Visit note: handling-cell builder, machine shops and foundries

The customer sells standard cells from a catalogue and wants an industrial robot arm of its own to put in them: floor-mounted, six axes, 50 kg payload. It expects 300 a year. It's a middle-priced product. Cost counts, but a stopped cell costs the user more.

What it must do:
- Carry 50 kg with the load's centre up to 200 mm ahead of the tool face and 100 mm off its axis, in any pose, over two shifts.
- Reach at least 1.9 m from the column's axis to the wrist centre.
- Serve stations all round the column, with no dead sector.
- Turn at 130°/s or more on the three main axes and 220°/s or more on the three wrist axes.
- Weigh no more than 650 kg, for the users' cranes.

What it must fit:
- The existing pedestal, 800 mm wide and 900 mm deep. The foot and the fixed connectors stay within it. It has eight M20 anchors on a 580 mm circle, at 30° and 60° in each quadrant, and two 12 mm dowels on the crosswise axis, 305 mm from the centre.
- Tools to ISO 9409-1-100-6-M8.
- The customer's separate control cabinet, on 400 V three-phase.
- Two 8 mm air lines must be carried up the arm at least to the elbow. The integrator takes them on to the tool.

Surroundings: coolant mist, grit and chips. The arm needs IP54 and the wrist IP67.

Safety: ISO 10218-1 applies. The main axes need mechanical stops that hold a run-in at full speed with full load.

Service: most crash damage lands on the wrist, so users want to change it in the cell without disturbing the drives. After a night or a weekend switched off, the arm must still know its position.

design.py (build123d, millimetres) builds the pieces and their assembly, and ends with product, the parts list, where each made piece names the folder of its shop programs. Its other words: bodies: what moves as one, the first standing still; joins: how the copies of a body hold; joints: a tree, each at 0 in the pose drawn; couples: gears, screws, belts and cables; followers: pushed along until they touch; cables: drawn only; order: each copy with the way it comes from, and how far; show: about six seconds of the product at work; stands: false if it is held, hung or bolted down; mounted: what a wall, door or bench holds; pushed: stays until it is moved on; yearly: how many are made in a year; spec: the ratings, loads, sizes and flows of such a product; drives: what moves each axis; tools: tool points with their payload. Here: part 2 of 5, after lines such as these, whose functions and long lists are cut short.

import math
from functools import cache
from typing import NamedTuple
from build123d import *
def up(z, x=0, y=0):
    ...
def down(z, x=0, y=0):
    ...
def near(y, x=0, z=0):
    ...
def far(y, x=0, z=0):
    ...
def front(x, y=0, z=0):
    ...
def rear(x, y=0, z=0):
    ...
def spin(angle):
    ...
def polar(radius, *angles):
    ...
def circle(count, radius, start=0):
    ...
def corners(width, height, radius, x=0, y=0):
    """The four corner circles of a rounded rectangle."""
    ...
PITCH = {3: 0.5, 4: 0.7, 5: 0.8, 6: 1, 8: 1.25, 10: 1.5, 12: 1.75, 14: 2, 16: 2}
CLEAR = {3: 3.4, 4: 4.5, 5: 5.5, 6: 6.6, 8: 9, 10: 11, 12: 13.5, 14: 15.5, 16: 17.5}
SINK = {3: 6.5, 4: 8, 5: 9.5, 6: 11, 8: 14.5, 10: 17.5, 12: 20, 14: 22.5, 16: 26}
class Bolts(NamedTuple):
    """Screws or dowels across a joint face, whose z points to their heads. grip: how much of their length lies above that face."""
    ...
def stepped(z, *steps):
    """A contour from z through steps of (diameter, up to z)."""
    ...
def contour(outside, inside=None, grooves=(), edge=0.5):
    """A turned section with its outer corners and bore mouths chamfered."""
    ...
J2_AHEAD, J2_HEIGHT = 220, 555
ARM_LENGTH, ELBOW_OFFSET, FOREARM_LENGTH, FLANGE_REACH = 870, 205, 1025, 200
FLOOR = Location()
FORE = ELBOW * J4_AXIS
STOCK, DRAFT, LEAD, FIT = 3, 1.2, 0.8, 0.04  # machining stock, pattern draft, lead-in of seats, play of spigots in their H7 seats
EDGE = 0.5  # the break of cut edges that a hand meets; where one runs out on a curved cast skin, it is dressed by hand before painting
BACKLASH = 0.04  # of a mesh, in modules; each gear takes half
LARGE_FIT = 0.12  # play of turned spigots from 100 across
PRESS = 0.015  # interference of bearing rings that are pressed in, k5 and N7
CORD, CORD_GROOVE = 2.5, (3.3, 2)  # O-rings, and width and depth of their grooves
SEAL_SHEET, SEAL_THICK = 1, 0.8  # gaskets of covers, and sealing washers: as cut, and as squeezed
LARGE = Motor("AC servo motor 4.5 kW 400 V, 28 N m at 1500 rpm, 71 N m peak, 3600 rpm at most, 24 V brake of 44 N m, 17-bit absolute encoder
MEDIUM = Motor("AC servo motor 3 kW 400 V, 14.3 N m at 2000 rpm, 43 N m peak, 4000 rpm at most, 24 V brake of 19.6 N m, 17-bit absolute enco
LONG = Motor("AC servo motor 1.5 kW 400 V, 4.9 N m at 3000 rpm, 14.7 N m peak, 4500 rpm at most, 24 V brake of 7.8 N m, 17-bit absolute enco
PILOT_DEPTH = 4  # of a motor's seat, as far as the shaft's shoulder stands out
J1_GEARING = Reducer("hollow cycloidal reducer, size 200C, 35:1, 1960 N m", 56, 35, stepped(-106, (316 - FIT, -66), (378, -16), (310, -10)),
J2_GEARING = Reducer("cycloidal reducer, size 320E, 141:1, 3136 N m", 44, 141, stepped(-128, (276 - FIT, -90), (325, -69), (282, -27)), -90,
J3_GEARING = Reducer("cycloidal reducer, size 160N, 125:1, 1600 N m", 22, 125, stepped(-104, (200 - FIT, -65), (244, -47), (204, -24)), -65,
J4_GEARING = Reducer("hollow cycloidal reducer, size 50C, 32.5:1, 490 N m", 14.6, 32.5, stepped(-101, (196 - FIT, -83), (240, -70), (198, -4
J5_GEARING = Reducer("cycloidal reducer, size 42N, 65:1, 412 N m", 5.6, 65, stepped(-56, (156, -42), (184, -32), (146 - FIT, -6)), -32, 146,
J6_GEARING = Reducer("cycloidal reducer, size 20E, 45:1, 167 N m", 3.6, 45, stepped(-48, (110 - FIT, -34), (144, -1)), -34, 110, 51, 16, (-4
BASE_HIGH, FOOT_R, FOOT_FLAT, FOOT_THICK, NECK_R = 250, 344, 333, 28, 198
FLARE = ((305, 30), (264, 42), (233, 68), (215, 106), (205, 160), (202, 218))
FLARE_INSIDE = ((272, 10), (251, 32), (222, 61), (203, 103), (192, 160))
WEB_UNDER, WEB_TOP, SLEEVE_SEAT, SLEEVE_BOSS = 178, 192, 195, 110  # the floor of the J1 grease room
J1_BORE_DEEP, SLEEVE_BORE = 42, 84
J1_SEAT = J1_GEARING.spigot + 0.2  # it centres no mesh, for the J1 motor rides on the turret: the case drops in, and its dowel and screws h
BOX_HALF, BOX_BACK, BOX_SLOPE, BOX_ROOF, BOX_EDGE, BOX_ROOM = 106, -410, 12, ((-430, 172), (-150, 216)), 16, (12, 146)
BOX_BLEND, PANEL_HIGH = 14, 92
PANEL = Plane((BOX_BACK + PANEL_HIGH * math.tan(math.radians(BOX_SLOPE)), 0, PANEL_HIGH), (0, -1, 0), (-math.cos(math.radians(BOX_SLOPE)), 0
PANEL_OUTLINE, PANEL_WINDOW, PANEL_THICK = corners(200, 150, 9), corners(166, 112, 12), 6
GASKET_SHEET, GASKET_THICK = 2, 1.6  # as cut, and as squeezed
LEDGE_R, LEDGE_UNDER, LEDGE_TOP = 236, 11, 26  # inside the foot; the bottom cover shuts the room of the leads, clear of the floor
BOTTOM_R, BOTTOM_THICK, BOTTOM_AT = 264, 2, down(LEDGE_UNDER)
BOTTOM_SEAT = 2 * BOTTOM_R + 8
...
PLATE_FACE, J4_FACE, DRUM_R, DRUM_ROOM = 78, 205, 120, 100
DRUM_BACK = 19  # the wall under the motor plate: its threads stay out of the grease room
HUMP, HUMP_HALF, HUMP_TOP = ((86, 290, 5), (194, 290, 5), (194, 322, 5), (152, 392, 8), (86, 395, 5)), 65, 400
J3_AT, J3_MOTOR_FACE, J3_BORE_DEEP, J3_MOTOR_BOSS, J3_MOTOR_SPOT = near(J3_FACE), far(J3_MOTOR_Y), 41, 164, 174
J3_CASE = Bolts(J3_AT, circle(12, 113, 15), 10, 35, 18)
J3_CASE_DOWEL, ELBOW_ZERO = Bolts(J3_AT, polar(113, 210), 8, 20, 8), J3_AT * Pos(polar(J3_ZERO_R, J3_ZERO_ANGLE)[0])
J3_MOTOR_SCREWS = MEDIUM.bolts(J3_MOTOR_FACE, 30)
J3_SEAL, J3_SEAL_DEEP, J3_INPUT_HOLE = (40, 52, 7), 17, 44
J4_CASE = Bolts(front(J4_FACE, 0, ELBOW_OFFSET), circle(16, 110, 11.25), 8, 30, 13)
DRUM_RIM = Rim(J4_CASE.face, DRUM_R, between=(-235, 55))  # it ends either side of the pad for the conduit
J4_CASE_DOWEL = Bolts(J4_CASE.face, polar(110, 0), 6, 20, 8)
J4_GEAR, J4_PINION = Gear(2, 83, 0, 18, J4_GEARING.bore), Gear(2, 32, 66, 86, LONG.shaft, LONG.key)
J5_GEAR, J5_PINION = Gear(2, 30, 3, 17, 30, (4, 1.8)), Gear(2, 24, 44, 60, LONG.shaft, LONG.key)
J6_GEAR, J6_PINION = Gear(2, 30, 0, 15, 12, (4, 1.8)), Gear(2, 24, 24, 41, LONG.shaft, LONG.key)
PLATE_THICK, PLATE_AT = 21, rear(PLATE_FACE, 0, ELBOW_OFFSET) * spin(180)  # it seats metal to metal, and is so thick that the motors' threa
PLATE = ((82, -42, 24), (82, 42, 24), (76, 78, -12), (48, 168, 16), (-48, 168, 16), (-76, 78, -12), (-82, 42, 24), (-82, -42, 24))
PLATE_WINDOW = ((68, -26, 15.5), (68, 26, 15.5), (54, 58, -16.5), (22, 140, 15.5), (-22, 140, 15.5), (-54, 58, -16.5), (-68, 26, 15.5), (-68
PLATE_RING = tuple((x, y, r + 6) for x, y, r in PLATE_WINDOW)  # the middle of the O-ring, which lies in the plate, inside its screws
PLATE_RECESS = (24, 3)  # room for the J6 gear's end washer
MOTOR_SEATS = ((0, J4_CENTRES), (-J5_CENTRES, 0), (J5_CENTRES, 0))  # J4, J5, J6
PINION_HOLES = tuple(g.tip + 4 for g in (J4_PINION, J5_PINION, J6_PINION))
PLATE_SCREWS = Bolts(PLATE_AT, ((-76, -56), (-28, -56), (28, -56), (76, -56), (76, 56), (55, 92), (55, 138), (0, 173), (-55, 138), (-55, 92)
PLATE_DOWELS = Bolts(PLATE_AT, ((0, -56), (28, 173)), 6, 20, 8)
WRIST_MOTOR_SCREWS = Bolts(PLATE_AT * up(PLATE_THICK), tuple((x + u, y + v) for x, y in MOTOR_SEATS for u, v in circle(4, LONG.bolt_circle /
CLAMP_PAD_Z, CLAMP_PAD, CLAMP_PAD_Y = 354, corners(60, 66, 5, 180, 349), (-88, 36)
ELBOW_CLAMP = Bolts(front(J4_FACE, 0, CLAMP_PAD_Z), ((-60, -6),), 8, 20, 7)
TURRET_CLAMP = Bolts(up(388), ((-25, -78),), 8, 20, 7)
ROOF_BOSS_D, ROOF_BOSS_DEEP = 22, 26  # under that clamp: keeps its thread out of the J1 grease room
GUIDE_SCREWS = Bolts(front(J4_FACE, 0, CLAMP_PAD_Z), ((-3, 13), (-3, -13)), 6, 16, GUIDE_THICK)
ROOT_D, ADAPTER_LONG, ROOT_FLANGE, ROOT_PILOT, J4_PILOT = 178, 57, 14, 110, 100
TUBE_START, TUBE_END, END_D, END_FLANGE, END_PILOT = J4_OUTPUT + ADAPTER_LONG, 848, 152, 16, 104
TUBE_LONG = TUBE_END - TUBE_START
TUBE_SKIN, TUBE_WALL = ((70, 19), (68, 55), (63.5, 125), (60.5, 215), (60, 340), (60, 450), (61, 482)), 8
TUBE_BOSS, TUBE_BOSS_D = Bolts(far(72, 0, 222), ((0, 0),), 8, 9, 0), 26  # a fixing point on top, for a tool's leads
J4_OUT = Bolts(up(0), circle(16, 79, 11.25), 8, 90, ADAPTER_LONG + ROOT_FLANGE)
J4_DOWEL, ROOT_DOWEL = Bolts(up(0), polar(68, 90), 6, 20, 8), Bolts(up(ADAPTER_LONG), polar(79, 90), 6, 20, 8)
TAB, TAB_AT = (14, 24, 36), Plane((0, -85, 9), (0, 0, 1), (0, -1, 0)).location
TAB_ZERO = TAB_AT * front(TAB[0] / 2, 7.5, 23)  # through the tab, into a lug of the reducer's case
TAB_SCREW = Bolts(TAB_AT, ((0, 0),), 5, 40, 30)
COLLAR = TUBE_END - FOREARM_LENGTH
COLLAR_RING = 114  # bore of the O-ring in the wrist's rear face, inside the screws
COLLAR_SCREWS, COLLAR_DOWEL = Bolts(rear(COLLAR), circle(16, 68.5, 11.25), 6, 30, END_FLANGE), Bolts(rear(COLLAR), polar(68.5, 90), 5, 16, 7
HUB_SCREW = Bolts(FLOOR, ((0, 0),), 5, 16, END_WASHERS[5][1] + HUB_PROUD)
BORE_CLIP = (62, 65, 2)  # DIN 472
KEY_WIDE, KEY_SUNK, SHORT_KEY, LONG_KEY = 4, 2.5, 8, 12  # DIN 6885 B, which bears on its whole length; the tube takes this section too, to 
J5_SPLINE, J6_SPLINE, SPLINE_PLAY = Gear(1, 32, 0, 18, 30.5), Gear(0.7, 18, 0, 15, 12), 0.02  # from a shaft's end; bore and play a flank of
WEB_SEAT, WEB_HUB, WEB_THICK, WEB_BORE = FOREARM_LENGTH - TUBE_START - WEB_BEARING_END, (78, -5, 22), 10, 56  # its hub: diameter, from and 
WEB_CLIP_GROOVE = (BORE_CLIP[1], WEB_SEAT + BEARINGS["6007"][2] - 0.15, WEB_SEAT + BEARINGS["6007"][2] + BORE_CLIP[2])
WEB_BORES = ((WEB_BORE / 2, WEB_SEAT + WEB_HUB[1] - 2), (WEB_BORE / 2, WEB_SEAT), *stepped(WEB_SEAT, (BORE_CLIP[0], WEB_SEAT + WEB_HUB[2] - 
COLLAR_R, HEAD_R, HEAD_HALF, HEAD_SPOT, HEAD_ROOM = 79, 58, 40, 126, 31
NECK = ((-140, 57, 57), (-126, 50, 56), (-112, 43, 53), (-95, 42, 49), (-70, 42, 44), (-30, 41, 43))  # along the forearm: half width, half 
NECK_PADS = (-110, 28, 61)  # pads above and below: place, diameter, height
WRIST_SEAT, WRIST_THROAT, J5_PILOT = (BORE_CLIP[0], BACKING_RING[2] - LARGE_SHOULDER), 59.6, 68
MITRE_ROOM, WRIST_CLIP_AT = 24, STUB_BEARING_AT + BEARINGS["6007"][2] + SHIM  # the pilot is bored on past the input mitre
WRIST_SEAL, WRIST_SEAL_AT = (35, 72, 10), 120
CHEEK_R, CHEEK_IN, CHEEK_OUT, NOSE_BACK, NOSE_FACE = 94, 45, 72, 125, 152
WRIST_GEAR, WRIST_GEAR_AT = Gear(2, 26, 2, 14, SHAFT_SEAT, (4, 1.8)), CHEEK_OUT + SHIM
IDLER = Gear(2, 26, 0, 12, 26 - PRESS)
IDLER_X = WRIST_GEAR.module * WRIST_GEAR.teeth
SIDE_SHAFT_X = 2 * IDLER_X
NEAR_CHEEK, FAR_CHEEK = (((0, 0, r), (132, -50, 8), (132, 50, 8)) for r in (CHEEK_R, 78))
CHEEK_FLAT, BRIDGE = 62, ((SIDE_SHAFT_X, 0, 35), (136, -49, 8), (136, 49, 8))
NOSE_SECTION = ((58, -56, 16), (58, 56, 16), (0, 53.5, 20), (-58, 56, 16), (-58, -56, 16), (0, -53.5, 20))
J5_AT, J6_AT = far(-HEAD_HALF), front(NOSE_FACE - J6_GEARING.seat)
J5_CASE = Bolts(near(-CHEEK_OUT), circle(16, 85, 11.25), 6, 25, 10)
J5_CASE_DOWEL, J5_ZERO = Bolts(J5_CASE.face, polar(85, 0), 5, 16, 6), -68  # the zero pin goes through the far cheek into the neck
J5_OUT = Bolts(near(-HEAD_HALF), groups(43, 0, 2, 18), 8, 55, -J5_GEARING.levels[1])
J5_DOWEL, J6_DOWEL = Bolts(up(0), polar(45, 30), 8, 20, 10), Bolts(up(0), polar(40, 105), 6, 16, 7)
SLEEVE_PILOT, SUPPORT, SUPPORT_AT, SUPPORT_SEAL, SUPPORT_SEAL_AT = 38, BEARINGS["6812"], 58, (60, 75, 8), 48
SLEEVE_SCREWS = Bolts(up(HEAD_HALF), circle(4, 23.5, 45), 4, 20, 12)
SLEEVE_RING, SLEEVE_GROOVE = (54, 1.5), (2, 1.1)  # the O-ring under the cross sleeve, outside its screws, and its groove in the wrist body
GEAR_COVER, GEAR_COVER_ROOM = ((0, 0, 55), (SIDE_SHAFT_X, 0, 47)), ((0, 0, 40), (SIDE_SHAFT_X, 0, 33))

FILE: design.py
GEAR_COVER_SCREWS = Bolts(far(CHEEK_OUT), (*polar(47.5, 85, 150, 210, 275), (IDLER_X + 8, 43), (IDLER_X + 8, -43), *((SIDE_SHAFT_X + x, y) for x, y in polar(40, 62, -62))), 5, 25, SEAL_THICK + 16)
J6_CASE = Bolts(front(NOSE_FACE), polar(64, *(corner + side for corner in (45, 135, 225, 315) for side in (-11, 11))), 6, 20, 8)  # a pair at each corner of the nose
J6_CASE_DOWEL, J6_ZERO = Bolts(J6_CASE.face, polar(64, 45), 5, 16, 7), polar(57.5, 270)[0]  # the zero pin goes through the flange into the case
FLANGE_THICK, J6_PILOT = FLANGE_REACH - NOSE_FACE + J6_GEARING.seat, 50
TOOL_FLANGE = contour(stepped(-3, (J6_PILOT - FIT, 0), (130, 8), (125 - FIT, FLANGE_THICK)), stepped(-3, (0, FLANGE_THICK - 6), (63, FLANGE_THICK)))  # ISO 9409-1-100-6-M8
TOOL_THREADS, TOOL_PIN = Bolts(up(FLANGE_THICK), circle(6, 50), 8, 12, 0), Bolts(up(FLANGE_THICK), polar(50, 90), 8, 10, 0)
FLANGE_SCREWS = Bolts(up(0), polar(41, 150, 210, 270, 330, 30), 8, 16, 5)

# Gear blanks
J1_GEAR_BLANK, J4_GEAR_BLANK, J6_GEAR_BLANK = (contour(stepped(0, (g.tip, g.end)), stepped(0, (g.bore, g.end))) for g in (J1_GEAR, J4_GEAR, J6_GEAR))
J1_PINION_BLANK, J4_PINION_BLANK, J5_PINION_BLANK, J6_PINION_BLANK = (
    contour(stepped(PILOT_DEPTH, (g.bore + 14, g.start), (g.tip, g.end)), stepped(PILOT_DEPTH, (g.bore, g.end))) for g in (J1_PINION, J4_PINION, J5_PINION, J6_PINION)
)
J5_GEAR_BLANK, WRIST_GEAR_BLANK = (contour(stepped(0, (hub, g.start), (g.tip, g.end)), stepped(0, (g.bore, g.end)), edge=0.4) for g, hub in ((J5_GEAR, 42), (WRIST_GEAR, 24)))
IDLER_BLANK = contour(stepped(0, (IDLER.tip, IDLER.end)), stepped(0, (22, 2), (IDLER.bore, IDLER.end)))

WASHERS, WASHER_THICK = {"Forearm screw": 15, "Collar screw": 11}, 1.6  # hardened, and captive under the heads that bear on the forearm's cast flanges
STANDOFFS = {3: (5.5, 6), 6: (10, 10)}  # by their thread: across flats, length of the stud

# Grease ports, M10 x 1, each with its depth: every reducer has one on either side of its discs, so that new grease drives the old through it and out
BASE_PORTS = ((far(202, 0, 201), 54),)
TURRET_PORTS = ((up(389, -72, -64), 28), *((far(RING_GROOVE[2], J2_AHEAD + x, J2_HEIGHT + z), 22) for x, z in polar(124, 90, -35)))
ARM_OUTLETS = ((J2_HUB, 105, 153, (100, 19)), (J3_HUB, 79, 101, (50, 16)))  # from the hub's rim to a well in front of the carrier's bore: angle, radius, and the well's diameter and depth
ARM_PORTS = tuple((hub.face * spin(angle) * front(radius, 0, hub.web / 2), radius - well[0] / 2 + 3) for hub, angle, radius, well in ARM_OUTLETS)
ADAPTER_PORTS = ((front(ROOT_D / 2 - 0.5, 0, 10), 71),)
ELBOW_PORTS = ((up(HUMP_TOP - 1, 135), 24), (far(DRUM_R - 0.5, 135, ELBOW_OFFSET), 24), *((J3_MOTOR_FACE * Pos(0, y), 32) for y in (-80, 80)))
WRIST_PORTS = ((up(HEAD_R - 0.5), 31), (down(0.5 - HEAD_R), 31))
NOSE_PORTS = tuple((up(0, SIDE_SHAFT_X) * Rot(0, angle, 0) * up(BRIDGE[0][2] - 0.5), 15) for angle in (-35, -145))
J5_PORTS = ((spin(225) * front(J5_GEARING.case[0][0] - 0.5, 0, -48), 18),)  # behind the discs: grease from the wrist body comes through the whole reducer
J6_PORTS = ((spin(198) * front(J6_GEARING.case[-1][0] - 0.5, 0, -19), 13),)  # on the case's near side; a narrow way leads on between two pins, at their output end
GEAR_COVER_PORTS = ((rear(0.5 - GEAR_COVER[0][2], 0, 10), 17), (front(SIDE_SHAFT_X + GEAR_COVER[1][2] - 0.5, 0, 10), 16))
PORT_THREAD, PORT_TAPPED, PORT_WAY = (10, 1), 11, 3


# ---------------------------------------------------------------- outlines and features
def band(circles, grow=0):
    """A band laid counter-clockwise round circles (x, y, r), hollow where r is negative: for each, where it arrives and leaves, its centre and radius."""
    rounds, normals = [(Vector(x, y), r + grow) for x, y, r in circles], []
    for (a, ra), (b, rb) in zip(rounds, rounds[1:] + rounds[:1]):
        angle = math.atan2((b - a).Y, (b - a).X) - math.acos((ra - rb) / (b - a).length)
        normals.append(Vector(math.cos(angle), math.sin(angle)))
    return [(c + normals[k - 1] * r, c + normals[k] * r, c, r) for k, (c, r) in enumerate(rounds)]


def outline(circles, grow=0):
    corners_, edges = band(circles, grow), []
    for k, (arrive, leave, _, _) in enumerate(corners_):
        edges.append(Edge.make_line(corners_[k - 1][1], arrive))
        if (leave - arrive).length > 1e-6:
            edges.append(Edge.make_tangent_arc(arrive, edges[-1].tangent_at(1), leave))
    return Face(Wire(edges))


def slab(face, circles, height, grow=0):
    return Solid.extrude(outline(circles, grow), (0, 0, height)).moved(face)


def drafted(face, circles, height, edge=0, grow=0):
    """A block that rises from face with pattern draft, its top edge rounded."""
    with BuildPart() as block:
        extrude(outline(circles, grow), amount=height, taper=DRAFT)
        if edge:
            fillet(block.faces().sort_by(Axis.Z)[-1].edges(), edge)
    return block.part.moved(face)


def parted(circles, y0, y1, edges=(0, 0), grow=0):
    """A block on an outline in x and z, drafted both ways from a parting at y = 0."""
    return drafted(near(0), circles, -y0, edges[0], grow).fuse(drafted(near(0), circles, y1, edges[1], grow).mirror(Plane.XZ))


def revolved(face, points):
    """A solid of revolution about the face's z through (radius, z); a third number rounds that corner."""
    with BuildPart() as solid:
        with BuildSketch(Plane.XZ) as section:
            with BuildLine():
                Polyline(*[p[:2] for p in points], close=True)
            make_face()
            for p in points:
                if len(p) > 2:
                    fillet(section.vertices().sort_by_distance((p[0], p[1], 0))[0], p[2])
        revolve(axis=Axis.Z)
    return solid.part.moved(face)


def rod(face, d, start, end):
    return Solid.make_cylinder(d / 2, end - start, Plane.XY.offset(start)).moved(face)


def boss(face, d, height, stock=STOCK):
    """A cast boss under a machined face."""
    return revolved(face, ((0, stock), (d / 2, stock, 2), (d / 2 + height / 12, -height), (0, -height)))


def sector(inner, outer, start, end):
    with BuildSketch() as sketch:
        Circle(outer)
        Circle(inner, mode=Mode.SUBTRACT)
        Polygon((0, 0), *polar(2 * outer, *(start + (end - start) * k / 6 for k in range(7))), align=None, mode=Mode.INTERSECT)
    return sketch.face()


def cut(*tools):
    add(list(tools), mode=Mode.SUBTRACT)


def turn(shape):
    """Starts a piece from its turned section."""
    add(revolved(FLOOR, (*shape.outside, *shape.inside[::-1])))
    for d, start, end in shape.grooves:
        cut(revolved(FLOOR, stepped(start, (d, end)) + stepped(start, (d + 8, end))[::-1]))


def spot(face, d, height=12):
    """A machined round face."""
    cut(rod(face, d, 0, height))


def bore(face, d, depth, lead=LEAD):
    cut(revolved(face, ((0, 1), (d / 2 + lead, 1), (d / 2 + lead, 0), (d / 2, -lead), (d / 2, -depth), (0, -depth))) if lead else rod(face, d, -depth, 1))


def broken(*rims):
    for face, r, mouth, (start, end) in rims:
        out = -1 if mouth else 1
        wedge = Face(Wire.make_polygon([(r + out * x, 0, z) for x, z in ((-EDGE - 1, 1), (1, -EDGE - 1), (1, 1))]))
        cut(Solid.revolve(wedge, end - start, Axis.Z).moved(face * spin(start)))


def stop_post(top):
    """Mills a boss down to the post for a buffer."""
    r = MAIN_POST_D / 2
    cut(revolved(top, ((0, 0), (r - LEAD, 0), (r, -LEAD), (r, -BUFFER_LONG), (2 * r, -BUFFER_LONG), (2 * r, 2 * STOCK), (0, 2 * STOCK))))


def tapped(bolts, through=0):
    core = bolts.size - PITCH[bolts.size]
    steps = stepped(-through, (bolts.size, 0.5)) if through else stepped(-bolts.drilled, (core, -bolts.thread), (bolts.size, 0.5))
    hole = revolved(FLOOR, ((0, steps[0][1]), *steps, (0, 0.5)))
    cut(*(hole.moved(place) for place in bolts.places()))


def cleared(bolts, sunk=0):
    """Clearance holes, counterbored to sunk above the heads' seat."""
    steps = stepped(-8, (CLEAR[bolts.size], bolts.grip), (SINK[bolts.size], bolts.grip + sunk)) if sunk else stepped(-8, (CLEAR[bolts.size], bolts.grip + 0.5))
    hole = revolved(FLOOR, ((0, -8), *steps, (0, steps[-1][1])))
    cut(*(hole.moved(place) for place in bolts.places()))


def reamed(pins, above=False):
    """Dowel holes under the joint face, or above it."""
    start, end = (-0.5, pins.grip + 1) if above else (pins.grip - pins.length, 0.5)
    cut(*(rod(place, pins.size, start, end) for place in pins.places()))


def zero_hole(face, d=ZERO_HOLE, depth=ZERO_DEEP):
    cut(rod(face, d, -depth, 2))


def ports(entries):
    size, pitch = PORT_THREAD
    cut(*(revolved(face, ((0, -depth), *stepped(-depth, (size - pitch, -PORT_TAPPED), (size, 4)), (0, 4))) for face, depth in entries))


def keyway_at(d, z):
    """The floor of a keyway in a shaft along z; it faces +x."""
    return Plane((d / 2 - KEY_SUNK, 0, z), (0, 0, 1), (1, 0, 0)).location


def keyways(d, length, places):
    with BuildSketch() as slot:
        SlotCenterToCenter(length, KEY_WIDE)
    cut(*(Solid.extrude(slot.face(), (0, 0, 5)).moved(keyway_at(d, z)) for z in places))


def end_threads(shape, *ways):
    """The threads for the end washers in a shaft's ends."""
    return [HUB_SCREW._replace(face=up(shape.outside[-1][1]) if way > 0 else down(shape.outside[0][1])) for way in ways]


def hub_keyway(d, key, start, end):
    cut(Solid.make_box(d / 2 + key[1], key[0], end - start, Plane((0, -key[0] / 2, start))))


def half_tooth(module, teeth, radius):
    """Half the angle of a 20 degree involute tooth at that radius."""
    pressure, base = math.radians(20), module * teeth / 2 * math.cos(math.radians(20))
    roll = math.acos(min(base / radius, 1))
    return math.degrees((math.pi - BACKLASH) / (2 * teeth) + math.tan(pressure) - pressure - math.tan(roll) + roll)


def tooth_gaps(gear):
    """The gaps of a spur gear that has a tooth on +x."""
    pitch = gear.module * gear.teeth / 2
    root, tip, foot = pitch - 1.25 * gear.module, pitch + 1.2 * gear.module, max(pitch * math.cos(math.radians(20)), pitch - 1.25 * gear.module)
    flank = [(r, half_tooth(gear.module, gear.teeth, r)) for r in (foot, 0.55 * foot + 0.45 * tip, tip)]
    lower, upper = [polar(r, a)[0] for r, a in flank], [polar(r, 360 / gear.teeth - a)[0] for r, a in flank]
    floor = polar(root, flank[0][1], 360 / gear.teeth - flank[0][1]) if foot > root else ()
    with BuildSketch() as gap:
        with BuildLine():
            ThreePointArc(*lower)
            ThreePointArc(*upper)
            Line(lower[2], upper[2])
            Polyline(lower[0], *floor, upper[0])
        make_face()
    groove = Solid.extrude(gap.face(), (0, 0, gear.end - gear.start))
    return [groove.moved(Pos(0, 0, gear.start) * spin(360 * k / gear.teeth)) for k in range(gear.teeth)]


def spline_hole(spline):
    """The corners of the broached hole that takes a spline with a tooth on +x."""
    radii = (spline.bore / 2 - 0.1, spline.module * spline.teeth / 2, (spline.tip - spline.module) / 2, spline.tip / 2 + 0.15)
    flank = [(r, half_tooth(spline.module, spline.teeth, r) + math.degrees(SPLINE_PLAY / r)) for r in radii]
    return [polar(r, 360 * k / spline.teeth + side * a)[0] for k in range(spline.teeth) for side in (-1, 1) for r, a in flank[::-side]]


def spur(blank, gear):
    """Starts a piece as a spur gear, with its keyway if it has one."""
    turn(blank)
    cut(*tooth_gaps(gear))
    if gear.key:
        hub_keyway(gear.bore, gear.key, blank.inside[0][1], gear.end)


# ---------------------------------------------------------------- castings: each is its skin less its cored room, then machined
@cache
def base_skin():
    with BuildPart() as box:
        loft([outline(((BOX_HALF + 2, -STOCK, 0), (BOX_HALF - 2 - BOX_EDGE, z - BOX_EDGE, BOX_EDGE), (BOX_EDGE + 2 - BOX_HALF, z - BOX_EDGE, BOX_EDGE), (-BOX_HALF - 2, -STOCK, 0))).moved(front(x)) for x, z in BOX_ROOF])
        split(bisect_by=Plane(PANEL).offset(STOCK), keep=Keep.BOTTOM)
    with BuildPart() as skin:
        with BuildSketch(Plane.XZ) as section:
            with BuildLine():
                Polyline(FLARE[-1], (NECK_R + 0.7, 223), (NECK_R, BASE_HIGH + STOCK), (J1_GEARING.spigot / 2 - STOCK, BASE_HIGH + STOCK), (J1_GEARING.spigot / 2 - 5, WEB_TOP), (0, WEB_TOP), (0, -STOCK), (FOOT_R + 1, -STOCK), (FOOT_R, FOOT_THICK), FLARE[0])
                Spline(*FLARE, tangents=((-1, 0.07), (-0.04, 1)))
            make_face()
            for corner in ((FOOT_R, FOOT_THICK, 0), (J1_GEARING.spigot / 2 - 5, WEB_TOP, 0)):
                fillet(section.vertices().sort_by_distance(corner)[0], 6)
        revolve(axis=Axis.Z)
        add(drafted(up(-STOCK) * spin(45), corners(2 * FOOT_FLAT, 2 * FOOT_FLAT, 20), BASE_HIGH + 2 * STOCK), mode=Mode.INTERSECT)
        add(box.part - rod(FLOOR, 2 * NECK_R - 20, 0, BASE_HIGH))
        fillet([e for e in skin.edges().filter_by(GeomType.BSPLINE) if e.bounding_box().min.X > 5 - FOOT_R and e.center().X < 0 and abs(e.center().Y) < BOX_HALF + 5], BOX_BLEND)
        add(boss(up(SLEEVE_SEAT), SLEEVE_BOSS, 6))
    return skin.part


@cache
def base_room():
    with BuildPart() as box:
        add(slab(rear(-150) * spin(180), corners(2 * BOX_HALF - 26, BOX_ROOM[1] - BOX_ROOM[0], 12, 0, sum(BOX_ROOM) / 2), 280))
        split(bisect_by=Plane(PANEL).offset(-15), keep=Keep.BOTTOM)
    with BuildPart() as room:
        with BuildSketch(Plane.XZ) as section:
            with BuildLine():
                Polyline(FLARE_INSIDE[-1], (FLARE_INSIDE[-1][0] - 2, WEB_UNDER), (0, WEB_UNDER), (0, -10), (FLARE_INSIDE[0][0] + 2, -10), FLARE_INSIDE[0])
                Spline(*FLARE_INSIDE)
            make_face()
            fillet(section.vertices().sort_by_distance((FLARE_INSIDE[-1][0], WEB_UNDER, 0))[0], 10)
        revolve(axis=Axis.Z)
        add(box.part)
        add(slab(PANEL * Pos(0, 0, -20), PANEL_WINDOW, 30))
        cut(slab(BASE_EARTH.face, EARTH_BOSS, -20), slab(up(BOX_ROOM[1]), POCKET_BACKING, 40), rod(PIVOT_BOSS, PIVOT_BOSS_D, 0, 30))
        cut(ring(2 * LEDGE_R, 2 * FLARE_INSIDE[0][0] + 28, LEDGE_UNDER - STOCK, LEDGE_TOP))
    return room.part


def make_base():
    with BuildPart() as base:
        add(base_skin())
        cut(base_room())
        spot(down(0), 3 * FOOT_R)
        reamed(FLOOR_DOWELS)
        spot(BOTTOM_AT, BOTTOM_SEAT)
        tapped(BOTTOM_SCREWS)
        spot(up(BASE_HIGH), 2 * FOOT_R)
        bore(up(BASE_HIGH), J1_SEAT, J1_BORE_DEEP)
        spot(up(SLEEVE_SEAT), SLEEVE_BOSS + 4)
        bore(up(SLEEVE_SEAT), SLEEVE_BORE, 20)
        tapped(J1_CASE)
        reamed(J1_CASE_DOWEL)
        cut(*(rod(place, EYE_SPOT, 0, 20) for place in BASE_EYES.places()))
        tapped(BASE_EYES, through=ANCHOR_SEAT)
        cut(*(rod(up(ANCHOR_SEAT, x, y), ANCHOR_SPOT, 0, 20) for x, y in ANCHORS), *(rod(up(0, x, y), ANCHOR_D, 0, ANCHOR_SEAT) for x, y in ANCHORS))
        cut(slab(LEVER_AT, LEVER_POCKET, BASE_HIGH))
        zero_hole(up(LEVER_AT.position.Z, *J1_ZERO))
        tapped(PIVOT, through=PIVOT_THROUGH + 4)
        spot(PANEL, 320)
        tapped(PANEL_SCREWS)
        tapped(BASE_EARTH)
        ports(BASE_PORTS)
        chamfer(base.faces().filter_by(Plane.XY).sort_by()[0].outer_wire().edges(), EDGE)
        broken(FOOT_RIM, NECK_RIM)
    return base.part


@cache
def turret_skin():
    lean = DISC_R * math.tan(math.radians(1))
    under = TURRET_UNDER - 2
    with BuildPart() as disc:
        add(rod(FLOOR, 2 * DISC_R, under - lean - 1, DISC_TOP + 1))
        add(slab(front(-DISC_R - 1), [(y, z, 0) for y, z in ((0, under - lean), (DISC_R + 1, under), (DISC_R + 1, DISC_TOP - lean), (0, DISC_TOP), (-DISC_R - 1, DISC_TOP - lean), (-DISC_R - 1, under))], 2 * DISC_R + 2), mode=Mode.INTERSECT)
    inner, outer, floor = RING_GROOVE
    seat = J2_GEARING.spigot / 2 - STOCK
    with BuildPart() as skin:
        add(disc.part)
        add(parted(WALL, WALL_FRONT, WALL_BACK, (5, 5)))
        add(parted(NOSE, NOSE_FRONT - STOCK, WALL_BACK - 2, (4, 4)))
        add(revolved(near(0, J2_AHEAD, J2_HEIGHT), ((0, -RING_BACK - STOCK), (inner + 10, -RING_BACK - STOCK), (inner + 20, 1 - RING_BACK), (RING_R - 1.5, 1 - RING_BACK, 8), (RING_R, 0), (RING_R - 1, 32, 8), (J2_SPOT / 2, STOCK - RING_FRONT), (0, STOCK - RING_FRONT))))
        cut(revolved(near(0, J2_AHEAD, J2_HEIGHT), ((0, 1), (seat - 1.5, 1, 4), (seat, 52), (0, 52))))
        cut(revolved(far(0, J2_AHEAD, J2_HEIGHT), ((inner + 1, floor, 6), (outer - 1, floor, 6), (outer, 50), (inner, 50))))
        add(parted(TAIL_LUG, -25, 25, (3, 3)))
        add(parted(DOG_PAD, -DOG_PAD_HALF, DOG_PAD_HALF, (3, 3)))
        add(parted(ZERO_PAD, WALL_FRONT + 2, 8, (3, 3)))
        add(drafted(far(WALL_BACK - 6, J1_MOTOR_XY[0], J1_PAD_TOP - 14), corners(J1_PAD + 6, 40, 6), J1_MOTOR_XY[1] + J1_PAD / 2 - WALL_BACK + 6, 3))
        add(drafted(near(WALL_FRONT + 4, J2_AHEAD, J2_HEIGHT), BACK_STOP, BACK_STOP_LONG, 2, 1))
    return skin.part


@cache
def turret_room():
    (d, top), face, hole = J1_GEAR_ROOM, J1_SEAL_FACE - STOCK, GLAND_HOLE / 2 - STOCK
    with BuildPart() as wall:
        add(slab(near(WALL_BACK - WALL_THICK), WALL_ROOM, WALL_BACK - WALL_FRONT - 2 * WALL_THICK))
        cut(rod(near(0, J2_AHEAD, J2_HEIGHT), 2 * RING_R + 50, -60, 60))
    with BuildPart() as room:
        add(revolved(FLOOR, ((0, 300), (d / 2 - STOCK, 300), (d / 2 - STOCK, top, 4), (J1_SEAL_BOSS / 2 + 2, top), (J1_SEAL_BOSS / 2, face), (hole, face), (hole, 410), (0, 410))))
        cut(rod(TURRET_CLAMP.places()[0], ROOF_BOSS_D, -ROOF_BOSS_DEEP, 0))
        add(rod(up(0, *J1_MOTOR_XY), PINION_ROOM[0], PINION_ROOM[1], J1_PAD_TOP + 12))
        for start, end, under in ((-18, 18, NOSE_FLOOR), (18, J1_MOTOR_ANGLE - 25, 300), (J1_MOTOR_ANGLE + 25, 342, 300)):
            extrude(sector(*DISC_GROOVE, start, end).moved(up(under)), amount=top - 2 - under)
        add(slab(near(23), NOSE_ROOM, 75))
        add(wall.part)
        add(slab(near(0), WINDOW, 50))
        add(slab(near(46), FAR_WINDOW, 46))
    return room.part

def make_turret():
    with BuildPart() as turret:
        add(turret_skin())
        cut(turret_room())
        spot(down(TURRET_UNDER), 600)
        bore(down(TURRET_UNDER), J1_PILOT, J1_PILOT_HIGH + 1)
        cut(ring(J1_SEAL_BOSS + 20, J1_GEAR_ROOM[0], TURRET_UNDER, J1_GEAR_BORED))
        spot(down(J1_SEAL_FACE), J1_SEAL_BOSS + 4)
        bore(down(J1_SEAL_FACE), J1_SEAL[1], J1_SEAL_SEAT - J1_SEAL_FACE)
        bore(down(J1_SEAL_SEAT), GLAND_ROOM, GLAND_UNDER - J1_SEAL_SEAT, 0)
        bore(down(GLAND_UNDER), GLAND_HOLE, GLAND_WALL + STOCK, 0)
        reamed(J1_DOWEL, above=True)
        tapped(DOG_THREADS)
        reamed(DOG_DOWEL._replace(face=DOG_THREADS.face))
        zero_hole(up(TAIL_TOP, *J1_ZERO), depth=2 * ZERO_DEEP)
        spot(TURRET_EYE.face, EYE_SPOT)
        tapped(TURRET_EYE)
        cut(slab(J1_PAD_FACE, corners(J1_PAD + 40, J1_PAD + 20, 10, 0, 12.5), 10))
        bore(J1_PAD_FACE, LARGE.pilot, PILOT_DEPTH)
        tapped(J1_MOTOR_SCREWS)
        cleared(J1_OUT, sunk=34)
        spot(TURRET_CLAMP.places()[0], CLAMP_FOOT + 2)
        tapped(TURRET_CLAMP)
        spot(up(ZERO_SEAT, J2_AHEAD), 140)
        tapped(ZERO_SCREWS)
        reamed(ZERO_DOWELS)
        spot(J2_FACE, J2_SPOT, 8)
        bore(J2_FACE, J2_GEARING.spigot, J2_BORE_DEEP)
        tapped(J2_CASE)
        reamed(J2_CASE_DOWEL)
        cut(slab(NOSE_LAND, corners(170, 110, 10, 40, -200), 8), slab(BAR_FACE, BAR_SEAT, BAR_SUNK))
        tapped(BAR_SCREWS)
        spot(J2_MOTOR_FACE, 2 * RING_GROOVE[0] + 20, 6)
        bore(J2_MOTOR_FACE, LARGE.pilot, PILOT_DEPTH)
        bore(J2_MOTOR_FACE * Pos(0, 0, -PILOT_DEPTH), J2_SEAL[1], J2_SEAL_DEEP - PILOT_DEPTH)
        bore(J2_MOTOR_FACE, J2_INPUT_HOLE, RING_BACK + 3, 0)
        tapped(J2_MOTOR_SCREWS)
        ports(TURRET_PORTS)
        broken(DISC_RIM, J2_MOTOR_RIM, J2_RIM)
    return turret.part


def arm_section(x, half, middle, outer, inner, edge, wall=0):
    """Across the arm: four round edges, and sides that lean in from the parting."""
    half, outer, inner, edge = half - wall, outer + wall, inner - wall, max(edge - wall, 6)
    a, b = (half - edge - abs(y - ARM_PARTING) * math.tan(math.radians(DRAFT + 0.5)) for y in (outer + edge, inner - edge))
    rounds = [(inner - edge, middle - b, edge), (inner - edge, middle + b, edge), (ARM_PARTING, middle + half, 0), (outer + edge, middle + a, edge), (outer + edge, middle - a, edge), (ARM_PARTING, middle - half, 0)]
    return outline([c for c in rounds if c[2] or not wall]).moved(front(x))


@cache
def arm_skin():
    sections = [arm_section(*row) for row in ARM_ROWS]
    with BuildPart() as skin:
        loft(sections)
        for section, x, way in ((sections[0], 0, -1), (sections[-1], ARM_LENGTH, 1)):
            revolve(section.split(Plane.XY), Axis((x, 0, 0), (0, way, 0)), 180)
        for h in (J2_HUB, J3_HUB):
            cut(revolved(h.face, ((0, h.rim + 2), (h.recess / 2 - 2, h.rim + 2), (h.recess / 2 - 3.5, h.web + STOCK, 3), (h.boss / 2 + 4, h.web + STOCK, 3), (h.boss / 2 + STOCK, h.web + h.thick + STOCK), (0, h.web + h.thick + STOCK))))
            cut(revolved(h.face, ((0, -STOCK), (h.pilot / 2 - 4, -STOCK, 3), (h.pilot / 2 - STOCK, -h.back - 2), (0, -h.back - 2))))
        add([boss(place, CLAMP_BOSS, 40 if place.position.X < ARM_LENGTH / 2 else 14) for place in ARM_CLAMPS.places()])
        add([boss(J2_PIN_SEAT, J2_PIN_BOSS, POST_BOSS_HIGH), *(boss(seat, POST_BOSS, POST_BOSS_HIGH) for seat in POST_SEATS)])
        add([drafted(EAR_AT * up(-EAR_OUT), EAR, EAR_OUT, 2), drafted(EAR_AT * down(-EAR_OUT), EAR, EAR_IN, 2)])
        add([boss(place, CAP_BOSS, 14) for place in CORE_HOLES])
    return skin.part


@cache
def arm_room():
    with BuildPart() as room:
        loft([arm_section(*row, ARM_WALL) for row in ARM_ROWS[3:-2]])
        cut(rod(near(0), J2_HUB.recess + 32, 0, 300))
        cut(slab(J2_PIN_SEAT, ((0, 0, J2_PIN_BOSS / 2), (-60, 0, J2_PIN_BOSS / 2)), -2 * J2_PIN_DEEP))  # ties the pin's seat to the hub and to both walls
        cut(*(rod(seat, POST_BOSS, -PIN_DEEP - 14, 0) for seat in POST_SEATS), rod(ARM_CLAMPS.places()[1], 24, -28, 0))
        add([rod(place, CORE_HOLE_D - 2 * STOCK, -30, 8) for place in CORE_HOLES])
    return room.part


def make_lower_arm():
    with BuildPart() as arm:
        add(arm_skin())
        cut(arm_room())
        for h in (J2_HUB, J3_HUB):
            cut(rod(h.face, h.pilot + FIT, -h.back - 2, 0))
            cut(revolved(h.face, ((0, h.rim + 2), (h.recess / 2, h.rim + 2), (h.recess / 2, h.web), (h.boss / 2, h.web), (h.boss / 2, h.web + h.thick - LEAD), (h.boss / 2 - LEAD, h.web + h.thick), (0, h.web + h.thick))))
        for bolts in (J2_INNER, J2_OUTER, J3_INNER, J3_OUTER):
            cleared(bolts)
        tapped(J2_JACKS, through=J2_HUB.web)
        tapped(J3_JACKS, through=J3_HUB.web)
        reamed(J2_DOWEL, above=True)
        reamed(J3_DOWEL, above=True)
        cut(*(rod(place, CLAMP_BOSS + 2, 0, 12) for place in ARM_CLAMPS.places()))
        tapped(ARM_CLAMPS)
        spot(J2_PIN_SEAT, J2_PIN_BOSS + 2)
        bore(J2_PIN_SEAT, J2_PIN_D, J2_PIN_DEEP)
        for seat in POST_SEATS:
            spot(seat, POST_BOSS + 2)
            bore(seat, POST_D, PIN_DEEP, 0)
        for hub, *_, (d, deep) in ARM_OUTLETS:
            bore(hub.face * down(0), d, deep, 0)
        ports(ARM_PORTS)
        zero_hole(ARM_ZERO)
        zero_hole(EAR_AT)
        for place in CORE_HOLES:
            spot(place, CAP_BOSS + 2)
            bore(place, CORE_HOLE_D, 24, 0)
        broken(*ARM_INNER_RIMS, *ARM_OUTER_RIMS)
    return arm.part


@cache
def elbow_skin():
    (low, narrow), (high, wide) = KEEL
    side = parted(SIDE, SIDE_Y, wide + 2, (3, 0))
    with BuildPart() as plate:
        add(side)
        split(bisect_by=Plane(near(SIDE_Y + SIDE_THICK)))
    with BuildPart() as keel:
        add(side)
        add(slab(front(KEEL_BACK), [(y, z, 0) for y, z in ((SIDE_Y + 4, low - 30), (narrow - 22, low - 30), (wide, high), (wide, 320), (SIDE_Y + 4, 320))], 150), mode=Mode.INTERSECT)
        cut(slab(near(wide + 10), KEEL_ROOM, wide + 10 - SIDE_Y - KEEL_FLOOR))
        cut(slab(front(KEEL_BACK + 14), KEEL_RECESS, 150) - slab(near(wide), SIDE[:3], wide - SIDE_Y, -KEEL_SUNK / 2).moved(Pos(-KEEL_SUNK / 2, 0, 3)))
    with BuildPart() as drum:
        add(rod(front(0, 0, ELBOW_OFFSET), 2 * DRUM_R, PLATE_FACE, J4_FACE + 8))
        add(parted(corners(J4_FACE - PLATE_FACE + 2, 300, 5, (J4_FACE + PLATE_FACE) / 2 + 4, ELBOW_OFFSET), -DRUM_R - 1, DRUM_R + 1), mode=Mode.INTERSECT)
    radius, start, end, face = STOP_LUG
    seat, proud = J3_GEARING.spigot / 2 - STOCK, SIDE_Y - J3_FACE
    with BuildPart() as blend:
        add(revolved(near(SIDE_Y), ((seat, -1), (radius, -1), (radius, 0), (BARREL_R, 0, BARREL_BLEND), (BARREL_R - 1, proud), (seat, proud))))
        add(drafted(near(SIDE_Y + 1), SIDE, proud, grow=-6), mode=Mode.INTERSECT)
    with BuildPart() as skin:
        add([plate.part, keel.part, drum.part])
        add(parted(HUMP, -HUMP_HALF, HUMP_HALF, (4, 4)))
        add(parted(CLAMP_PAD, *CLAMP_PAD_Y, (3, 3)))
        add(slab(PLATE_AT * Pos(0, 0, -12), PLATE, 12 + STOCK))
        add(revolved(near(0), ((0, -J3_MOTOR_Y - STOCK), (J3_MOTOR_BOSS / 2, -J3_MOTOR_Y - STOCK), (BARREL_R - 1, 103), (BARREL_R, 112), (BARREL_R - 0.6, STOCK - J3_FACE), (0, STOCK - J3_FACE))))
        add(blend.part)
        extrude(sector(BARREL_R - 2, radius, start, end).moved(near(SIDE_Y + 2)), amount=SIDE_Y + 2 - face, taper=DRAFT)
        cut(revolved(J3_AT, ((0, -J3_BORE_DEEP - 2), (seat - 1, -J3_BORE_DEEP - 2, 4), (seat, 6), (0, 6))))
    return skin.part


@cache
def elbow_room():
    back, ahead, throat = PLATE_FACE + DRUM_BACK, J4_FACE - 20, J4_GEARING.spigot / 2 - STOCK
    with BuildPart() as room:
        add(revolved(front(0, 0, ELBOW_OFFSET), ((0, back), (DRUM_ROOM, back, 6), (DRUM_ROOM, ahead - 5), (throat, ahead), (throat, J4_FACE + 12), (0, J4_FACE + 12))))
        add(slab(near(HUMP_HALF - 19), ((back + 8, 280, 8), (170, 280, 8), (170, 318, 8), (143, 372, 8), (back + 8, 372, 8)), 2 * HUMP_HALF - 38))
        add(slab(PLATE_AT * Pos(0, 0, -24), PLATE_WINDOW, 34))
    return room.part


def make_elbow_housing():
    with BuildPart() as housing:
        add(elbow_skin())
        cut(elbow_room())
        spot(J3_AT, 2 * BARREL_R - 4, 20)
        bore(J3_AT, J3_GEARING.spigot, J3_BORE_DEEP)
        tapped(J3_CASE)
        reamed(J3_CASE_DOWEL)
        zero_hole(ELBOW_ZERO)
        spot(J3_MOTOR_FACE, J3_MOTOR_SPOT, 6)
        bore(J3_MOTOR_FACE, MEDIUM.pilot, PILOT_DEPTH)
        bore(J3_MOTOR_FACE * Pos(0, 0, -PILOT_DEPTH), J3_SEAL[1], J3_SEAL_DEEP - PILOT_DEPTH)
        bore(J3_MOTOR_FACE, J3_INPUT_HOLE, 34, 0)
        tapped(J3_MOTOR_SCREWS)
        spot(J4_CASE.face, 520)
        bore(J4_CASE.face, J4_GEARING.spigot, 24)
        for bolts in (J4_CASE, ELBOW_CLAMP, GUIDE_SCREWS):
            tapped(bolts)
        cut(slab(PLATE_AT, PLATE, 8, 1))
        tapped(PLATE_SCREWS)
        reamed(J4_CASE_DOWEL)
        reamed(PLATE_DOWELS)
        ports(ELBOW_PORTS)
        broken(DRUM_RIM)
    return housing.part


@cache
def forearm_skin():
    root, end = ROOT_D / 2 + 2, END_D / 2 + 2
    with BuildPart() as skin:
        with BuildSketch(Plane.XZ):
            with BuildLine():
                Polyline(TUBE_SKIN[0], (root, ROOT_FLANGE + 2), (root, -2), (40, -5), (0, -5), (0, TUBE_LONG + 5), (40, TUBE_LONG + 5), (end, TUBE_LONG + 2), (end, TUBE_LONG - END_FLANGE - 2), TUBE_SKIN[-1])
                Spline(*TUBE_SKIN)
            make_face()
        revolve(axis=Axis.Z)
        add(boss(TUBE_BOSS.face, TUBE_BOSS_D, 16, 0))
    return skin.part


@cache
def forearm_room():
    root, end, hole = ROOT_PILOT / 2 - STOCK, END_PILOT / 2 - STOCK, WEB_BORE / 2 - STOCK
    hub, start, stop = WEB_HUB
    with BuildPart() as room:
        add(revolved(FLOOR, ((0, -10), (root, -10), (root, 14), *((r - TUBE_WALL, z) for r, z in TUBE_SKIN[1:-1]), (end, TUBE_LONG - 20), (end, TUBE_LONG + 10), (0, TUBE_LONG + 10))))
        cut(revolved(up(WEB_SEAT), ((hole, start), (END_D / 2, start), (END_D / 2, start + WEB_THICK), (hub / 2, start + WEB_THICK, 4), (hub / 2, stop), (hole, stop))))
    return room.part


TUBE_ENDS = (  # how each flange is turned: its face, diameter, thickness, pilot, and the radius at which its back meets the tube
    (down(0), ROOT_D, ROOT_FLANGE, ROOT_PILOT, TUBE_SKIN[0][0] + 1),
    (up(TUBE_LONG), END_D, END_FLANGE, END_PILOT, TUBE_SKIN[-1][0] + 1),
)
TUBE_AT = FORE * front(TUBE_START)
TUBE_FRAME = Pos(-FOREARM_LENGTH, 0, 0) * front(TUBE_START)  # seen from the wrist centre


def make_forearm_tube():
    with BuildPart() as tube:
        add(forearm_skin())
        cut(forearm_room())
        for face, d, thick, pilot, neck in TUBE_ENDS:
            cut(revolved(face, ((0, 0), (d / 2 - LEAD, 0), (d / 2, -LEAD), (d / 2, EDGE - thick), (d / 2 - EDGE, -thick), (neck, -thick), (neck, -thick - 6), (d, -thick - 6), (d, 10), (0, 10))))
            bore(face, pilot, 8)
        cut(revolved(FLOOR, ((0, WEB_BORES[0][1]), *WEB_BORES, (0, WEB_BORES[-1][1]))), rod(FLOOR, *WEB_CLIP_GROOVE))
        cleared(J4_OUT._replace(grip=ROOT_FLANGE))
        reamed(ROOT_DOWEL._replace(face=FLOOR), above=True)
        tapped(TUBE_BOSS)
        cleared(COLLAR_SCREWS.within(TUBE_FRAME))
        reamed(COLLAR_DOWEL.within(TUBE_FRAME), above=True)
    return tube.part


@cache
def wrist_skin():
    with BuildPart() as head:
        add(rod(near(0), 2 * HEAD_R, -HEAD_HALF - 5, HEAD_HALF + 5))
        block = drafted(up(0), corners(3 * HEAD_R, 2 * HEAD_HALF + 7, 5), HEAD_R + 1)
        add(block.fuse(block.mirror(Plane.XY)), mode=Mode.INTERSECT)
    x, d, high = NECK_PADS
    with BuildPart() as skin:
        for station, wide, tall in NECK:
            with BuildSketch(Plane(front(station))):
                Ellipse(wide, tall + 0.01)
        loft()
        add(revolved(front(0), ((0, COLLAR - 11), (END_PILOT / 2 + 2, COLLAR - 9), (END_PILOT / 2 + STOCK, COLLAR - 4), (COLLAR_R, COLLAR - 2), (COLLAR_R, -150, 5), (52, -129), (0, -129))))
        add(head.part)
        add([boss(face, d, 18, 0) for face in (up(high, x), down(-high, x))])
    return skin.part


@cache
def wrist_room():
    throat = WRIST_THROAT / 2 - STOCK
    with BuildPart() as room:
        add(revolved(front(0), ((0, COLLAR - 16), (44, COLLAR - 16), (44, -150), (30, -134), (30, -WRIST_SEAL_AT), (throat, 6 - WRIST_SEAL_AT), (throat, 0), (0, 0))))
        add(revolved(near(0), ((0, -HEAD_ROOM), (HEAD_ROOM, -HEAD_ROOM, 2), (HEAD_ROOM, HEAD_HALF + 10), (0, HEAD_HALF + 10))))
    return room.part


WRIST_BORE = ((WRIST_SEAL[1] / 2 + 3, -146), *stepped(-135, (WRIST_SEAL[1], -WRIST_SEAL_AT), (WRIST_SEAT[0] + 4, -WRIST_CLIP_AT - 11)), *stepped(-WRIST_CLIP_AT - 7, WRIST_SEAT, (WRIST_THROAT, -14)))
WRIST_CLIP_GROOVE = (BORE_CLIP[1], -WRIST_CLIP_AT - BORE_CLIP[2], 0.15 - WRIST_CLIP_AT)
WRIST_SPIGOT = ((END_PILOT / 2 - LARGE_FIT / 2 - LEAD, COLLAR - 6), (END_PILOT / 2 - LARGE_FIT / 2, COLLAR - 6 + LEAD), (END_PILOT / 2 - LARGE_FIT / 2, COLLAR), (COLLAR_R + 2, COLLAR))


def make_wrist_body():
    with BuildPart() as body:
        add(wrist_skin())
        cut(wrist_room())
        cut(revolved(front(0), ((0, COLLAR - 6), *WRIST_SPIGOT, (COLLAR_R + 2, COLLAR - 20), (0, COLLAR - 20))))
        cut(revolved(front(0), ((0, WRIST_BORE[0][1]), *WRIST_BORE, (0, WRIST_BORE[-1][1]))), rod(front(0), *WRIST_CLIP_GROOVE))
        tapped(COLLAR_SCREWS)
        reamed(COLLAR_DOWEL)
        cut(ring(COLLAR_RING + CORD - CORD_GROOVE[0], COLLAR_RING + CORD + CORD_GROOVE[0], COLLAR, COLLAR + CORD_GROOVE[1]).moved(front(0)))
        spot(near(-HEAD_HALF), HEAD_SPOT)
        bore(near(-HEAD_HALF), J5_PILOT, MITRE_ROOM)
        tapped(J5_OUT)
        reamed(J5_DOWEL._replace(face=J5_AT), above=True)
        spot(far(HEAD_HALF), HEAD_SPOT)
        bore(far(HEAD_HALF), SLEEVE_PILOT, 12)
        tapped(SLEEVE_SCREWS._replace(face=far(HEAD_HALF)), through=10)
        cut(ring(sum(SLEEVE_RING) - SLEEVE_GROOVE[0], sum(SLEEVE_RING) + SLEEVE_GROOVE[0], -SLEEVE_GROOVE[1], 0).moved(far(HEAD_HALF)))
        zero_hole(far(HEAD_HALF + 2, J5_ZERO), WRIST_ZERO_HOLE, 6)
        ports(WRIST_PORTS)
    return body.part


@cache
def tilt_skin():
    wide = CHEEK_OUT + 2
    with BuildPart() as nose:
        add(slab(front(NOSE_BACK - 2), NOSE_SECTION, 40))
        add(parted(corners(NOSE_FACE - NOSE_BACK + 5, 200, 5, (NOSE_FACE + NOSE_BACK) / 2 + 1.5), -wide - 1, wide + 1), mode=Mode.INTERSECT)
    with BuildPart() as skin:
        add([drafted(near(0), NEAR_CHEEK, wide), drafted(far(0), FAR_CHEEK, wide)])
        cut(revolved(near(0), ((CHEEK_R, wide + 1), (CHEEK_R + 20, CHEEK_FLAT, 12), (200, CHEEK_FLAT), (200, wide + 1))))
        cut(slab(near(CHEEK_IN), corners(300, 220, 5, -10), 2 * CHEEK_IN) - slab(near(CHEEK_IN), BRIDGE, 2 * CHEEK_IN))
        add(nose.part)
        for face, d, deep in ((near(-wide), J5_GEARING.spigot, 32), (far(wide), SUPPORT[0] + 4, 32), (far(wide, SIDE_SHAFT_X), SUPPORT[0], wide - HEAD_HALF - STOCK)):
            cut(revolved(face, ((0, 1), (d / 2 - STOCK, 1), (d / 2 - STOCK - 1, -deep), (0, -deep))))
    return skin.part


@cache
def tilt_room():
    seat = J6_GEARING.spigot / 2 - STOCK
    with BuildPart() as room:
        add(revolved(near(0, SIDE_SHAFT_X), ((0, -26), (22, -26, 4), (22, CHEEK_OUT - 14, 6), (0, CHEEK_OUT - 14))))
        add(revolved(front(0), ((0, SIDE_SHAFT_X), (20, SIDE_SHAFT_X), (24, 132), (30, NOSE_FACE - 12), (seat, NOSE_FACE - 12), (seat, NOSE_FACE + 10), (0, NOSE_FACE + 10))))
    return room.part


def make_tilt_housing():
    with BuildPart() as housing:
        add(tilt_skin())
        cut(tilt_room())
        spot(near(-CHEEK_OUT), 400)
        bore(near(-CHEEK_OUT), J5_GEARING.spigot, CHEEK_OUT - CHEEK_IN + 0.5)
        tapped(J5_CASE)
        reamed(J5_CASE_DOWEL)
        spot(far(CHEEK_OUT), 400)
        bore(far(CHEEK_OUT), SUPPORT[1] - PRESS, CHEEK_OUT - SUPPORT_AT)
        bore(far(CHEEK_OUT), SUPPORT_SEAL[1], CHEEK_OUT - SUPPORT_SEAL_AT, 0)
        bore(far(CHEEK_OUT), SUPPORT[0] + 4, CHEEK_OUT - CHEEK_IN + 0.5, 0)
        bore(far(CHEEK_OUT, SIDE_SHAFT_X), SUPPORT[0] + 5, 4.5, 0)
        bore(far(CHEEK_OUT, SIDE_SHAFT_X), SUPPORT[0] + 0.5, CHEEK_OUT - HEAD_HALF, 0)
        bore(far(HEAD_HALF, SIDE_SHAFT_X), SLEEVE_PILOT, 16)
        tapped(SLEEVE_SCREWS._replace(face=far(HEAD_HALF, SIDE_SHAFT_X)))
        bore(far(CHEEK_OUT, IDLER_X), 10, 14, 0)
        tapped(GEAR_COVER_SCREWS)
        zero_hole(far(CHEEK_OUT, J5_ZERO), WRIST_ZERO_HOLE, CHEEK_OUT - CHEEK_IN + 1)
        spot(front(NOSE_FACE), 260)
        bore(front(NOSE_FACE), J6_GEARING.spigot, 15)
        tapped(J6_CASE)
        reamed(J6_CASE_DOWEL)
        ports(NOSE_PORTS)
    return housing.part


# ---------------------------------------------------------------- plates, stops and covers
def make_connector_plate():
    with BuildPart() as plate:
        with BuildSketch():
            add(outline(PANEL_OUTLINE))
            with Locations(*INLETS):
                RectangleRounded(*INLET_CUT, 2, mode=Mode.SUBTRACT)
            with Locations(*AIR_INLETS):
                Circle(AIR_THREAD[0] / 2, mode=Mode.SUBTRACT)
            add(outline(HATCH).moved(Pos(BOARD_AT)), mode=Mode.SUBTRACT)
        extrude(amount=PANEL_THICK)
        cleared(PANEL_SCREWS.within(PANEL_SEAT))
        for bolts in (INLET_SCREWS, EARTH_SCREW, STANDOFF_TAPS, LID_SCREWS, PILLAR_TAPS):
            tapped(bolts.within(PANEL_SEAT), through=PANEL_THICK)
    return plate.part


def make_gasket():
    """One sheet seals the plate to the base and the battery case and the standoffs' threads to the plate."""
    with BuildPart() as gasket:
        with BuildSketch():
            add(outline(PANEL_OUTLINE) - outline(PANEL_WINDOW))
            with Locations((BOARD_AT[0] + 6, BOARD_AT[1])):
                RectangleRounded(58, 77, 5)
            add(outline(HATCH).moved(Pos(BOARD_AT)), mode=Mode.SUBTRACT)
            with Locations(*STANDOFF_TAPS.points):
                Circle(STANDOFF_TAPS.size / 2, mode=Mode.SUBTRACT)
            with Locations(*PANEL_SCREWS.points):
                Circle(CLEAR[PANEL_SCREWS.size] / 2, mode=Mode.SUBTRACT)
        extrude(amount=GASKET_SHEET)
    return gasket.part

def make_bottom_cover():
    with BuildPart() as cover:
        with BuildSketch():
            Circle(BOTTOM_R)
        extrude(amount=BOTTOM_THICK)
        cleared(BOTTOM_SCREWS._replace(face=FLOOR))
    return cover.part


def make_bottom_gasket():
    with BuildPart() as gasket:
        with BuildSketch():
            Circle(BOTTOM_R)
            Circle(LEDGE_R + 4, mode=Mode.SUBTRACT)
        extrude(amount=GASKET_SHEET)
        cleared(BOTTOM_SCREWS._replace(face=FLOOR))
    return gasket.part


def make_battery_case():
    with BuildPart() as case:
        extrude(outline(BATTERY_ROOM, BATTERY_WALL), amount=BATTERY_DEEP + BATTERY_WALL)
        extrude(outline(BATTERY_ROOM), amount=BATTERY_DEEP, mode=Mode.SUBTRACT)
        cleared(BATTERY_SCREWS)
        cut(rod(up(BATTERY_DEEP, *BOARD_PLUG), BATTERY_GROMMET[0], 0, BATTERY_WALL))
    return case.part


def make_battery_lid():
    with BuildPart() as lid:
        extrude(outline(LID), amount=LID_THICK)
        cleared(LID_SCREWS._replace(face=FLOOR))
    return lid.part


def make_cable_bracket():
    with BuildPart() as bracket:
        with BuildSketch():
            add(outline(BRACKET))
            Circle(BRACKET_HOLE / 2, mode=Mode.SUBTRACT)
        extrude(amount=BRACKET_THICK)
        cleared(BRACKET_SCREWS.within(BRACKET_AT))
    return bracket.part


def make_battery_board():
    with BuildPart() as board:
        with BuildSketch():
            RectangleRounded(*BOARD_SIZE[:2], 2)
            with Locations(*BOARD_HOLES, *HOLDER_HOLES):
                Circle(BOARD_HOLE_D / 2, mode=Mode.SUBTRACT)
        extrude(amount=BOARD_SIZE[2])
    return board.part


def make_cable_sleeve():
    with BuildPart() as sleeve:
        turn(CABLE_SLEEVE)
    return sleeve.part


def make_sleeve_bush():
    with BuildPart() as bush:
        turn(SLEEVE_BUSH)
    return bush.part


def make_stop_lever():
    with BuildPart() as lever:
        extrude(outline(LEVER_OUTLINE), amount=LEVER_THICK)
        add(rod(LEVER_POST * spin(180), 2 * LEVER_R, LEVER_THICK - LEVER_HIGH, 0))
        stop_post(LEVER_POST)
        cut(rod(FLOOR, PIVOT_D + 0.5, 0, LEVER_THICK), rod(FLOOR, PIVOT_HEAD[0] + 2, PIVOT_LONG - 0.2, LEVER_THICK))
    return lever.part


def make_stop_dog():
    with BuildPart() as dog:
        add(slab(front(DOG_FRONT), DOG, -DOG_FOOT[0]))
        cut(slab(down(-DOG_FOOT[2], DOG_FRONT - DOG_LEG[0] - 20), corners(40, 2 * DOG_FOOT[1], 1), DOG_LEG[2]))
        cleared(DOG_SCREWS)
        cleared(DOG_BOLT)
        reamed(DOG_DOWEL, above=True)
    return dog.part


def stop_pin(shape, puller):
    with BuildPart() as pin:
        turn(shape)
        tapped(puller)
        cut(rod(FLOOR, puller.size - PITCH[puller.size], shape.outside[0][1], 0))  # vents its seat
    return pin.part


@cache
def make_stop_pin():
    return stop_pin(STOP_PIN, PIN_PULLER)


def make_shoulder_stop_pin():
    return stop_pin(J2_PIN, J2_PIN_PULLER)


def make_stop_bar():
    with BuildPart() as bar:
        extrude(outline(BAR), amount=BAR_THICK)
        cut(slab(BAR_TIP, corners(2 * BAR_TIP_LONG, 4 * BAR_TIP_LONG, 1), BAR_THICK))
        cleared(BAR_SCREWS.within(BAR_FACE), sunk=BAR_THICK)
    return bar.part


def make_zero_block():
    with BuildPart() as block:
        extrude(outline(corners(*ZERO_BLOCK[:2], 2)), amount=ZERO_BLOCK[2])
        cleared(ZERO_SCREWS.within(ZERO_BLOCK_AT), sunk=ZERO_BLOCK[2])
        reamed(ZERO_DOWELS.within(ZERO_BLOCK_AT), above=True)
        zero_hole(near(-ZERO_BLOCK[1] / 2, 0, ZERO_HOLE_HIGH), depth=ZERO_BLOCK[1])
    return block.part


def make_zero_tab():
    with BuildPart() as tab:
        extrude(outline(corners(*TAB[:2], 2)), amount=TAB[2])
        cleared(TAB_SCREW.within(TAB_AT), sunk=TAB[2])
        zero_hole(TAB_AT.inverse() * TAB_ZERO, WRIST_ZERO_HOLE, TAB[0])
    return tab.part


def disc_seat(hub):
    return hub.face * Pos(0, 0, hub.web)


def make_shoulder_disc():
    with BuildPart() as disc:
        turn(J2_DISC)
        for bolts in (J2_INNER, J2_OUTER, J2_JACKS):
            cleared(bolts.within(disc_seat(J2_HUB)), sunk=J2_HUB.thick)
    return disc.part


def make_elbow_disc():
    with BuildPart() as disc:
        turn(J3_DISC)
        for bolts in (J3_INNER, J3_OUTER, J3_JACKS):
            cleared(bolts.within(disc_seat(J3_HUB)), sunk=J3_HUB.thick)
    return disc.part


def make_motor_plate():
    with BuildPart() as plate:
        extrude(outline(PLATE), amount=PLATE_THICK)
        for (x, y), d in zip(MOTOR_SEATS, PINION_HOLES):
            bore(up(PLATE_THICK, x, y), LONG.pilot, PILOT_DEPTH, 0.5)
            bore(up(PLATE_THICK, x, y), d, PLATE_THICK, 0)
        extrude(outline(PLATE_RING, CORD_GROOVE[0] / 2) - outline(PLATE_RING, -CORD_GROOVE[0] / 2), amount=CORD_GROOVE[1], dir=(0, 0, 1), mode=Mode.SUBTRACT)
        bore(down(0), *PLATE_RECESS, 0)
        cleared(PLATE_SCREWS.within(PLATE_AT), sunk=PLATE_THICK)
        tapped(WRIST_MOTOR_SCREWS.within(PLATE_AT))
        cut(*(rod(up(0, x, y), PLATE_DOWELS.size, 0, PLATE_THICK) for x, y in PLATE_DOWELS.points))
    return plate.part


def flat_gasket(rim, window, screws):
    with BuildPart() as gasket:
        with BuildSketch():
            add(outline(rim) - outline(window))
            with Locations(*screws.points):
                Circle(CLEAR[screws.size] / 2, mode=Mode.SUBTRACT)
        extrude(amount=SEAL_SHEET)
    return gasket.part


def make_cover_gasket():
    return flat_gasket(GEAR_COVER, GEAR_COVER_ROOM, GEAR_COVER_SCREWS)


def make_lid_gasket():
    return flat_gasket(LID, HATCH, LID_SCREWS)
